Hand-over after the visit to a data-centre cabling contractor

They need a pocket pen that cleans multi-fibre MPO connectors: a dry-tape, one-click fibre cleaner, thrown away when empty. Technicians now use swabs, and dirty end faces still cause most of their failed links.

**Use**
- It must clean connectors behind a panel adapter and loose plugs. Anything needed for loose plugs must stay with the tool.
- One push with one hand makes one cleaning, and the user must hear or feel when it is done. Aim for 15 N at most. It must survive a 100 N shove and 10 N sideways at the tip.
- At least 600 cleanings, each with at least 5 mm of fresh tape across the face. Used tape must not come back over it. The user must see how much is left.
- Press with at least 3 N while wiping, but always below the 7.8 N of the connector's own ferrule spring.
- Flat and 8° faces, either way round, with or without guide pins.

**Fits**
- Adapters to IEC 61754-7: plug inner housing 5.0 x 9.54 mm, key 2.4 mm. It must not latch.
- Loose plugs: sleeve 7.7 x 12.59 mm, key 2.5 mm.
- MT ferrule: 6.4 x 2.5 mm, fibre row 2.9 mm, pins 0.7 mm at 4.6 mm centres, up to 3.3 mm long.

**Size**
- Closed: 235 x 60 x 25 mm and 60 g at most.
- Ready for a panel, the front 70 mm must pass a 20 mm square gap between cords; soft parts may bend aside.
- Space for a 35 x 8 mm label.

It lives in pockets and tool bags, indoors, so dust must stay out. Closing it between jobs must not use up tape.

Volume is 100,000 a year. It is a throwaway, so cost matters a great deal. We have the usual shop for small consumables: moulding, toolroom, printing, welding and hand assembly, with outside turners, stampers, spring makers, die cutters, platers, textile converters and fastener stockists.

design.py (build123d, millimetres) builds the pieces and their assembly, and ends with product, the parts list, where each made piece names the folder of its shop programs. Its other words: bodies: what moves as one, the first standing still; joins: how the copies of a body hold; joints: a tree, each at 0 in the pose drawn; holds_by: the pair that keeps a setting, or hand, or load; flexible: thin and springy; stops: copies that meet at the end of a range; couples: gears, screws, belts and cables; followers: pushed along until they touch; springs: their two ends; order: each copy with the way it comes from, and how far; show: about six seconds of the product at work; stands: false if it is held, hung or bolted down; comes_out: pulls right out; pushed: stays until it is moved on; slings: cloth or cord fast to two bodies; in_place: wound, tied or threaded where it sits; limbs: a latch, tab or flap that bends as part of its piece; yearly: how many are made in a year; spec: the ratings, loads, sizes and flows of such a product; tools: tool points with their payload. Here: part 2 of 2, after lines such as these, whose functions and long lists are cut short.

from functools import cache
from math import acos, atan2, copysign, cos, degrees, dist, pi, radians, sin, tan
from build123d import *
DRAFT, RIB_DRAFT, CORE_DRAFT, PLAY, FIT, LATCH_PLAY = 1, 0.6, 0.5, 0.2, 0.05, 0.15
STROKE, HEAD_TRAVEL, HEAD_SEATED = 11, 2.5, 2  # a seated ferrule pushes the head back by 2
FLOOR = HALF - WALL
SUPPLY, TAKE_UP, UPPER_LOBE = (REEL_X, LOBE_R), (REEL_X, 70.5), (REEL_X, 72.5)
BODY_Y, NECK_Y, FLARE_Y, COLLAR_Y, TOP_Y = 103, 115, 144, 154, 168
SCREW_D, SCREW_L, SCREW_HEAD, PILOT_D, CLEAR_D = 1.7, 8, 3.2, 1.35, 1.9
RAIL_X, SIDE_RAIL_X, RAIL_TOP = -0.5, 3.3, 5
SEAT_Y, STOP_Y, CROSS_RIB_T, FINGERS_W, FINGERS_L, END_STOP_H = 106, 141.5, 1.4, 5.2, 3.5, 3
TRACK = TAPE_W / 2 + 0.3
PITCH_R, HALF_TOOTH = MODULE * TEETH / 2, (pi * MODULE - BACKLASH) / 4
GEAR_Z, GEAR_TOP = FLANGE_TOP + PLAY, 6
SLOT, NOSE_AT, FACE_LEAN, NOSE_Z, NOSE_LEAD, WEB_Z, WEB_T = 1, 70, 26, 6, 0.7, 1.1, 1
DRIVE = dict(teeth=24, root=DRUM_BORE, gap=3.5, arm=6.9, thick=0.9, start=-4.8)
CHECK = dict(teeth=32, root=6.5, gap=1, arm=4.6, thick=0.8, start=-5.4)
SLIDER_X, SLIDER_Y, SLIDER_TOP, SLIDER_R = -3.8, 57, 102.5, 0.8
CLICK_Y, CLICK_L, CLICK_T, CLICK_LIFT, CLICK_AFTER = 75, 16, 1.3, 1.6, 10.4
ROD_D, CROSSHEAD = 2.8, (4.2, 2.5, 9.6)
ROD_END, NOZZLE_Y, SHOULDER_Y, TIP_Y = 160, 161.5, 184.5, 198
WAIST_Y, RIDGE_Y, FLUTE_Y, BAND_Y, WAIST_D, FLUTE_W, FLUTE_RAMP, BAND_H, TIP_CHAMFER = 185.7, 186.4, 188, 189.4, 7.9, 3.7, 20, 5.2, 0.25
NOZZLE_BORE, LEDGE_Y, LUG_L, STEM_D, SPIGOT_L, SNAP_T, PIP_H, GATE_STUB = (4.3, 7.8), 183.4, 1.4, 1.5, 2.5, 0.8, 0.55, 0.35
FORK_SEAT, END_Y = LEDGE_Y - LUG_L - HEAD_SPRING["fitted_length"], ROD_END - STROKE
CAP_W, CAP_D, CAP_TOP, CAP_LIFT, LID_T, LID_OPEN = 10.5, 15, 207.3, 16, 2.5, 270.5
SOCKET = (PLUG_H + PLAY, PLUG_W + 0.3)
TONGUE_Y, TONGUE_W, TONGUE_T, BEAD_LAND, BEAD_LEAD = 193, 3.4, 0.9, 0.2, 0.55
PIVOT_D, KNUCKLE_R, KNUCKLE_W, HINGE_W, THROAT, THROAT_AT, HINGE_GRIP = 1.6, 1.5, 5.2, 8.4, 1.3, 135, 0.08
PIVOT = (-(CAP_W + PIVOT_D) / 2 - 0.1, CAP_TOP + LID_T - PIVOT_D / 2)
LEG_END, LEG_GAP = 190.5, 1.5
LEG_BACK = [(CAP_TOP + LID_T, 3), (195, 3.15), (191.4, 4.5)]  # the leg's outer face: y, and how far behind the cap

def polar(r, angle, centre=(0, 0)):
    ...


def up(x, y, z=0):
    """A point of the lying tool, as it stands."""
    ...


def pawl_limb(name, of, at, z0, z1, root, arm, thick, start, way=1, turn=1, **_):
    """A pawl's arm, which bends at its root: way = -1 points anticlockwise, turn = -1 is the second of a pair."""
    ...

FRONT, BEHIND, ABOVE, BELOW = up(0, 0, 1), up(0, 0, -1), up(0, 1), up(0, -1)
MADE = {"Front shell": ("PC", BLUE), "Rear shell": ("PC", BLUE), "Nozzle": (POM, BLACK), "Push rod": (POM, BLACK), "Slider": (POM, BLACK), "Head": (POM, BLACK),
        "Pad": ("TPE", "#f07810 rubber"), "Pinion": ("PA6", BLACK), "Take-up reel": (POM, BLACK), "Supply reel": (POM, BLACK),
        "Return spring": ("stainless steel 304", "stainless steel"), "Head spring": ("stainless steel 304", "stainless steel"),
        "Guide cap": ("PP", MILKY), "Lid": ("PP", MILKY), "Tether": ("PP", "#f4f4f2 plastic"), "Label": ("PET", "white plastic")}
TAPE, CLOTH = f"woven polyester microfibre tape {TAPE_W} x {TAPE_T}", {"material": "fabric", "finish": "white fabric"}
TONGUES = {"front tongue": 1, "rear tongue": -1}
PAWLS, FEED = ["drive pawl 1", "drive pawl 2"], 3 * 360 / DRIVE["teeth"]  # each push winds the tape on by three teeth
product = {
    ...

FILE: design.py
    "spec": {"size": [209, 50, None], "grams": 50, "watts": 0,
             "mates": [["Nozzle-1", "MPO plug"], ["Guide cap-1", "MPO adapter"]],  # these have the standard's guiding faces but no sleeve or latches
             "swap": {"pull": BELOW, "grip": "Front shell-1", "tools": False},
             "work": [{"drive": "push", "by": "hand", "out": "take-up", "travel": FEED, "newtons": 115}],  # N mm on a full take-up roll
             "loads": [{"joint": "push", "newtons": 100}]},

    "pieces": {
        **{name: {"folder": name.lower().replace(" ", "_").replace("-", "_"), "material": material, "finish": finish, **({"flexible": True} if name == "Tether" else {})}
           for name, (material, finish) in MADE.items()},
        "Screw": {"bought": f"TAPPING {SCREW_D}x{SCREW_L}"},
        "Tape roll": {"bought": f"{TAPE}, roll of 8.8 m", **CLOTH, "grams": 2.5},
        "Tape run": {"bought": f"{TAPE}, between the reels", **CLOTH, "grams": 0.1, "flexible": True},
        "Used tape": {"bought": f"{TAPE}, first three turns", **CLOTH, "grams": 0.1}},
    "bodies": {"case": ["Front shell-1", "Rear shell-1"], "plunger": ["Nozzle-1", "Push rod-1", "Slider-1"], "head": ["Head-1", "Pad-1", "Tape run-1"],
               "pinion": ["Pinion-1"], "take-up": ["Take-up reel-1", "Used tape-1"], "supply": ["Supply reel-1", "Tape roll-1"],
               "cap": ["Guide cap-1", "Tether-1"], "lid": ["Lid-1"]},
    "joins": [["Rear shell-1", "Front shell-1", "snap"], ["Label-1", "Front shell-1", "glue"], ["Push rod-1", "Nozzle-1", "snap"], ["Pad-1", "Head-1", "press"],
              ["Lid-1", "Guide cap-1", "snap"], ["Guide cap-1", "Nozzle-1", "snap"], ["Tether-1", "Guide cap-1", "snap"], ["Tape roll-1", "Supply reel-1", "linked"], ["Used tape-1", "Take-up reel-1", "linked"]],
    "joints": [
        {"name": "push", "type": "slide", "on": "case", "moves": "plunger", "at": up(0, TOP_Y), "axis": BELOW, "range": [0, STROKE]},
        {"name": "head", "type": "slide", "on": "plunger", "moves": "head", "at": up(0, FLUTE_Y), "axis": BELOW, "range": [0, HEAD_TRAVEL]},
        {"name": "pinion", "type": "hinge", "on": "case", "moves": "pinion", "at": up(*TAKE_UP, (GEAR_Z + GEAR_TOP) / 2), "axis": FRONT},
        {"name": "take-up", "type": "hinge", "on": "case", "moves": "take-up", "at": up(*TAKE_UP), "axis": FRONT},
        {"name": "supply", "type": "hinge", "on": "case", "moves": "supply", "at": up(*SUPPLY), "axis": BEHIND},
        {"name": "cap", "type": "slide", "on": "plunger", "moves": "cap", "at": up(0, FLUTE_Y), "axis": ABOVE, "range": [0, CAP_LIFT],
         "comes_out": True, "holds_by": ["Guide cap-1", "Nozzle-1"]},
        {"name": "lid", "type": "hinge", "on": "cap", "moves": "lid", "at": up(*PIVOT), "axis": FRONT, "range": [0, LID_OPEN], "holds_by": ["Lid-1", "Guide cap-1"]}],
    "stops": [{"joint": joint, "at": at, "between": pair} for joint, at, pair in [
        ("push", 0, ["Push rod-1", "Front shell-1"]), ("push", STROKE, ["Push rod-1", "Front shell-1"]), ("head", 0, ["Head-1", "Nozzle-1"]),
        ("head", HEAD_TRAVEL, ["Head-1", "Push rod-1"]), ("lid", 0, ["Lid-1", "Guide cap-1"]), ("lid", LID_OPEN, ["Lid-1", "Guide cap-1"])]],
    "couples": [{"follows": "pinion", "drive": "push", "ratio": degrees(1 / PITCH_R), "between": ["Pinion-1", "Slider-1"]}],
    "springs": [{"copy": "Return spring-1", "from": ["case", up(0, SEAT_Y)], "to": ["plunger", up(0, STOP_Y - CROSSHEAD[1])]},
                {"copy": "Head spring-1", "from": ["plunger", up(0, FORK_SEAT)], "to": ["head", up(0, LEDGE_Y - LUG_L)]}],
    "slings": [["Tape run-1", "head", "case"], ["Tether-1", "cap", "case"]],
    "limbs": [
        *[pawl_limb(name, "Pinion-1", TAKE_UP, WEB_Z + PLAY, GEAR_TOP, way=-1, turn=turn, **DRIVE) for name, turn in zip(PAWLS, (1, -1))],
        pawl_limb("backstop", "Take-up reel-1", TAKE_UP, -NOSE_Z, WEB_Z, **CHECK),
        pawl_limb("drag pawl", "Supply reel-1", SUPPLY, TRACK, NOSE_Z, way=-1, **CHECK),
        {"name": "click", "of": "Slider-1", "box": [[SLIDER_X - 1, CLICK_Y - 3.5, GEAR_Z - 0.1], [SLIDER_X + CLICK_T + 0.3, CLICK_Y + CLICK_L, FLOOR]],
         "at": up(SLIDER_X + CLICK_T / 2, CLICK_Y + CLICK_L, RAIL_TOP), "axis": BEHIND, "range": [-2.2, 6]},
        *[{"name": name, "of": "Guide cap-1", "box": [[-TONGUE_W / 2 - 0.1, SHOULDER_Y, side * 5 - 1.2], [TONGUE_W / 2 + 0.1, TONGUE_Y - FIT, side * 5 + 1.2]],
           "at": up(0, TONGUE_Y, side * (SOCKET[1] + TONGUE_T) / 2), "axis": [-side, 0, 0], "range": [0, 7]} for name, side in TONGUES.items()],
        {"name": "lid catch", "of": "Lid-1", "box": [[-CAP_W, LEG_END - 0.5, -CAP_D], [CAP_W, CAP_TOP - FIT, -CAP_D / 2]],
         "at": up(0, CAP_TOP, -CAP_D / 2 - (LEG_GAP + LEG_BACK[0][1]) / 2), "axis": [1, 0, 0], "range": [0, 4]}],
    "followers": [{"joint": "take-up", "between": ["Take-up reel-1", PAWLS[0]], "pushed": True},  # both drive pawls push
                  {"joint": "click", "between": ["click", "Front shell-1"], "pushed": True},
                  *[{"joint": name, "between": [name, on], "toward": -1} for name, on in [
                      ("backstop", "Rear shell-1"), ("drag pawl", "Front shell-1"), ("lid catch", "Guide cap-1"), *[(name, "Nozzle-1") for name in TONGUES]]]],
    "order": [
        {"group": "supply", "steps": [{"put": ["Supply reel-1"]}, {"put": ["Tape roll-1"], "in_place": "wound"}]},
        {"group": "cap", "steps": [{"put": ["Guide cap-1"]}, {"put": ["Tether-1"], "from": ABOVE, "travel": 4}, {"put": ["Lid-1"], "from": up(*polar(1, THROAT_AT)), "travel": 30}]},
        {"group": "plunger", "steps": [
            {"put": ["Push rod-1"]}, {"put": ["Head spring-1"], "from": ABOVE, "travel": 5}, {"put": ["Head-1"], "from": ABOVE, "travel": 8},
            {"put": ["Pad-1"], "from": ABOVE, "travel": 6}, {"put": ["Return spring-1"], "from": BELOW, "travel": 45}, {"put": ["Tape run-1"], "in_place": "threaded"},
            {"put": ["Nozzle-1"], "from": ABOVE, "travel": 40}, {"put": ["@cap"], "from": ABOVE, "travel": 45}]},
        {"put": ["Front shell-1"]}, {"put": ["Pinion-1"], "from": BEHIND, "travel": 20}, {"put": ["Slider-1"], "from": BEHIND, "travel": 20},
        {"put": ["Take-up reel-1"], "from": BEHIND, "travel": 20}, {"put": ["@supply"], "from": BEHIND, "travel": 20},
        {"put": ["@plunger"], "from": BEHIND, "travel": 25},  # a fork holds the return spring back until it stands on its seat
        {"put": ["Used tape-1"], "in_place": "wound"},
        {"put": ["Rear shell-1"], "from": BEHIND, "travel": 20}, {"put": ["Screw-1", "Screw-2", "Screw-3"], "from": BEHIND, "travel": 15},
        {"put": ["Label-1"], "from": FRONT, "travel": 5}],

    "show": [
        {"move": {"lid": 270}, "seconds": 0.6}, {"move": {"head": HEAD_SEATED}, "seconds": 0.2},
        *[step for n in (1, 2) for step in [
            {"move": {"push": STROKE}, "seconds": 1.5, "steady": True}, {"move": {"click": 0, **dict.fromkeys(PAWLS, 4.5)}, "seconds": 0.1},
            {"move": {"push": 0, "supply": n * FEED / 2}, "seconds": 0.5}, {"move": dict.fromkeys([*PAWLS, "click"], 0), "seconds": 0.1}]],
        {"move": {"head": 0, "lid": 0}, "seconds": 0.5}, {"move": {"cap": CAP_LIFT}, "seconds": 0.6}, {"move": {"cap": 0}, "seconds": 0.5}],
}
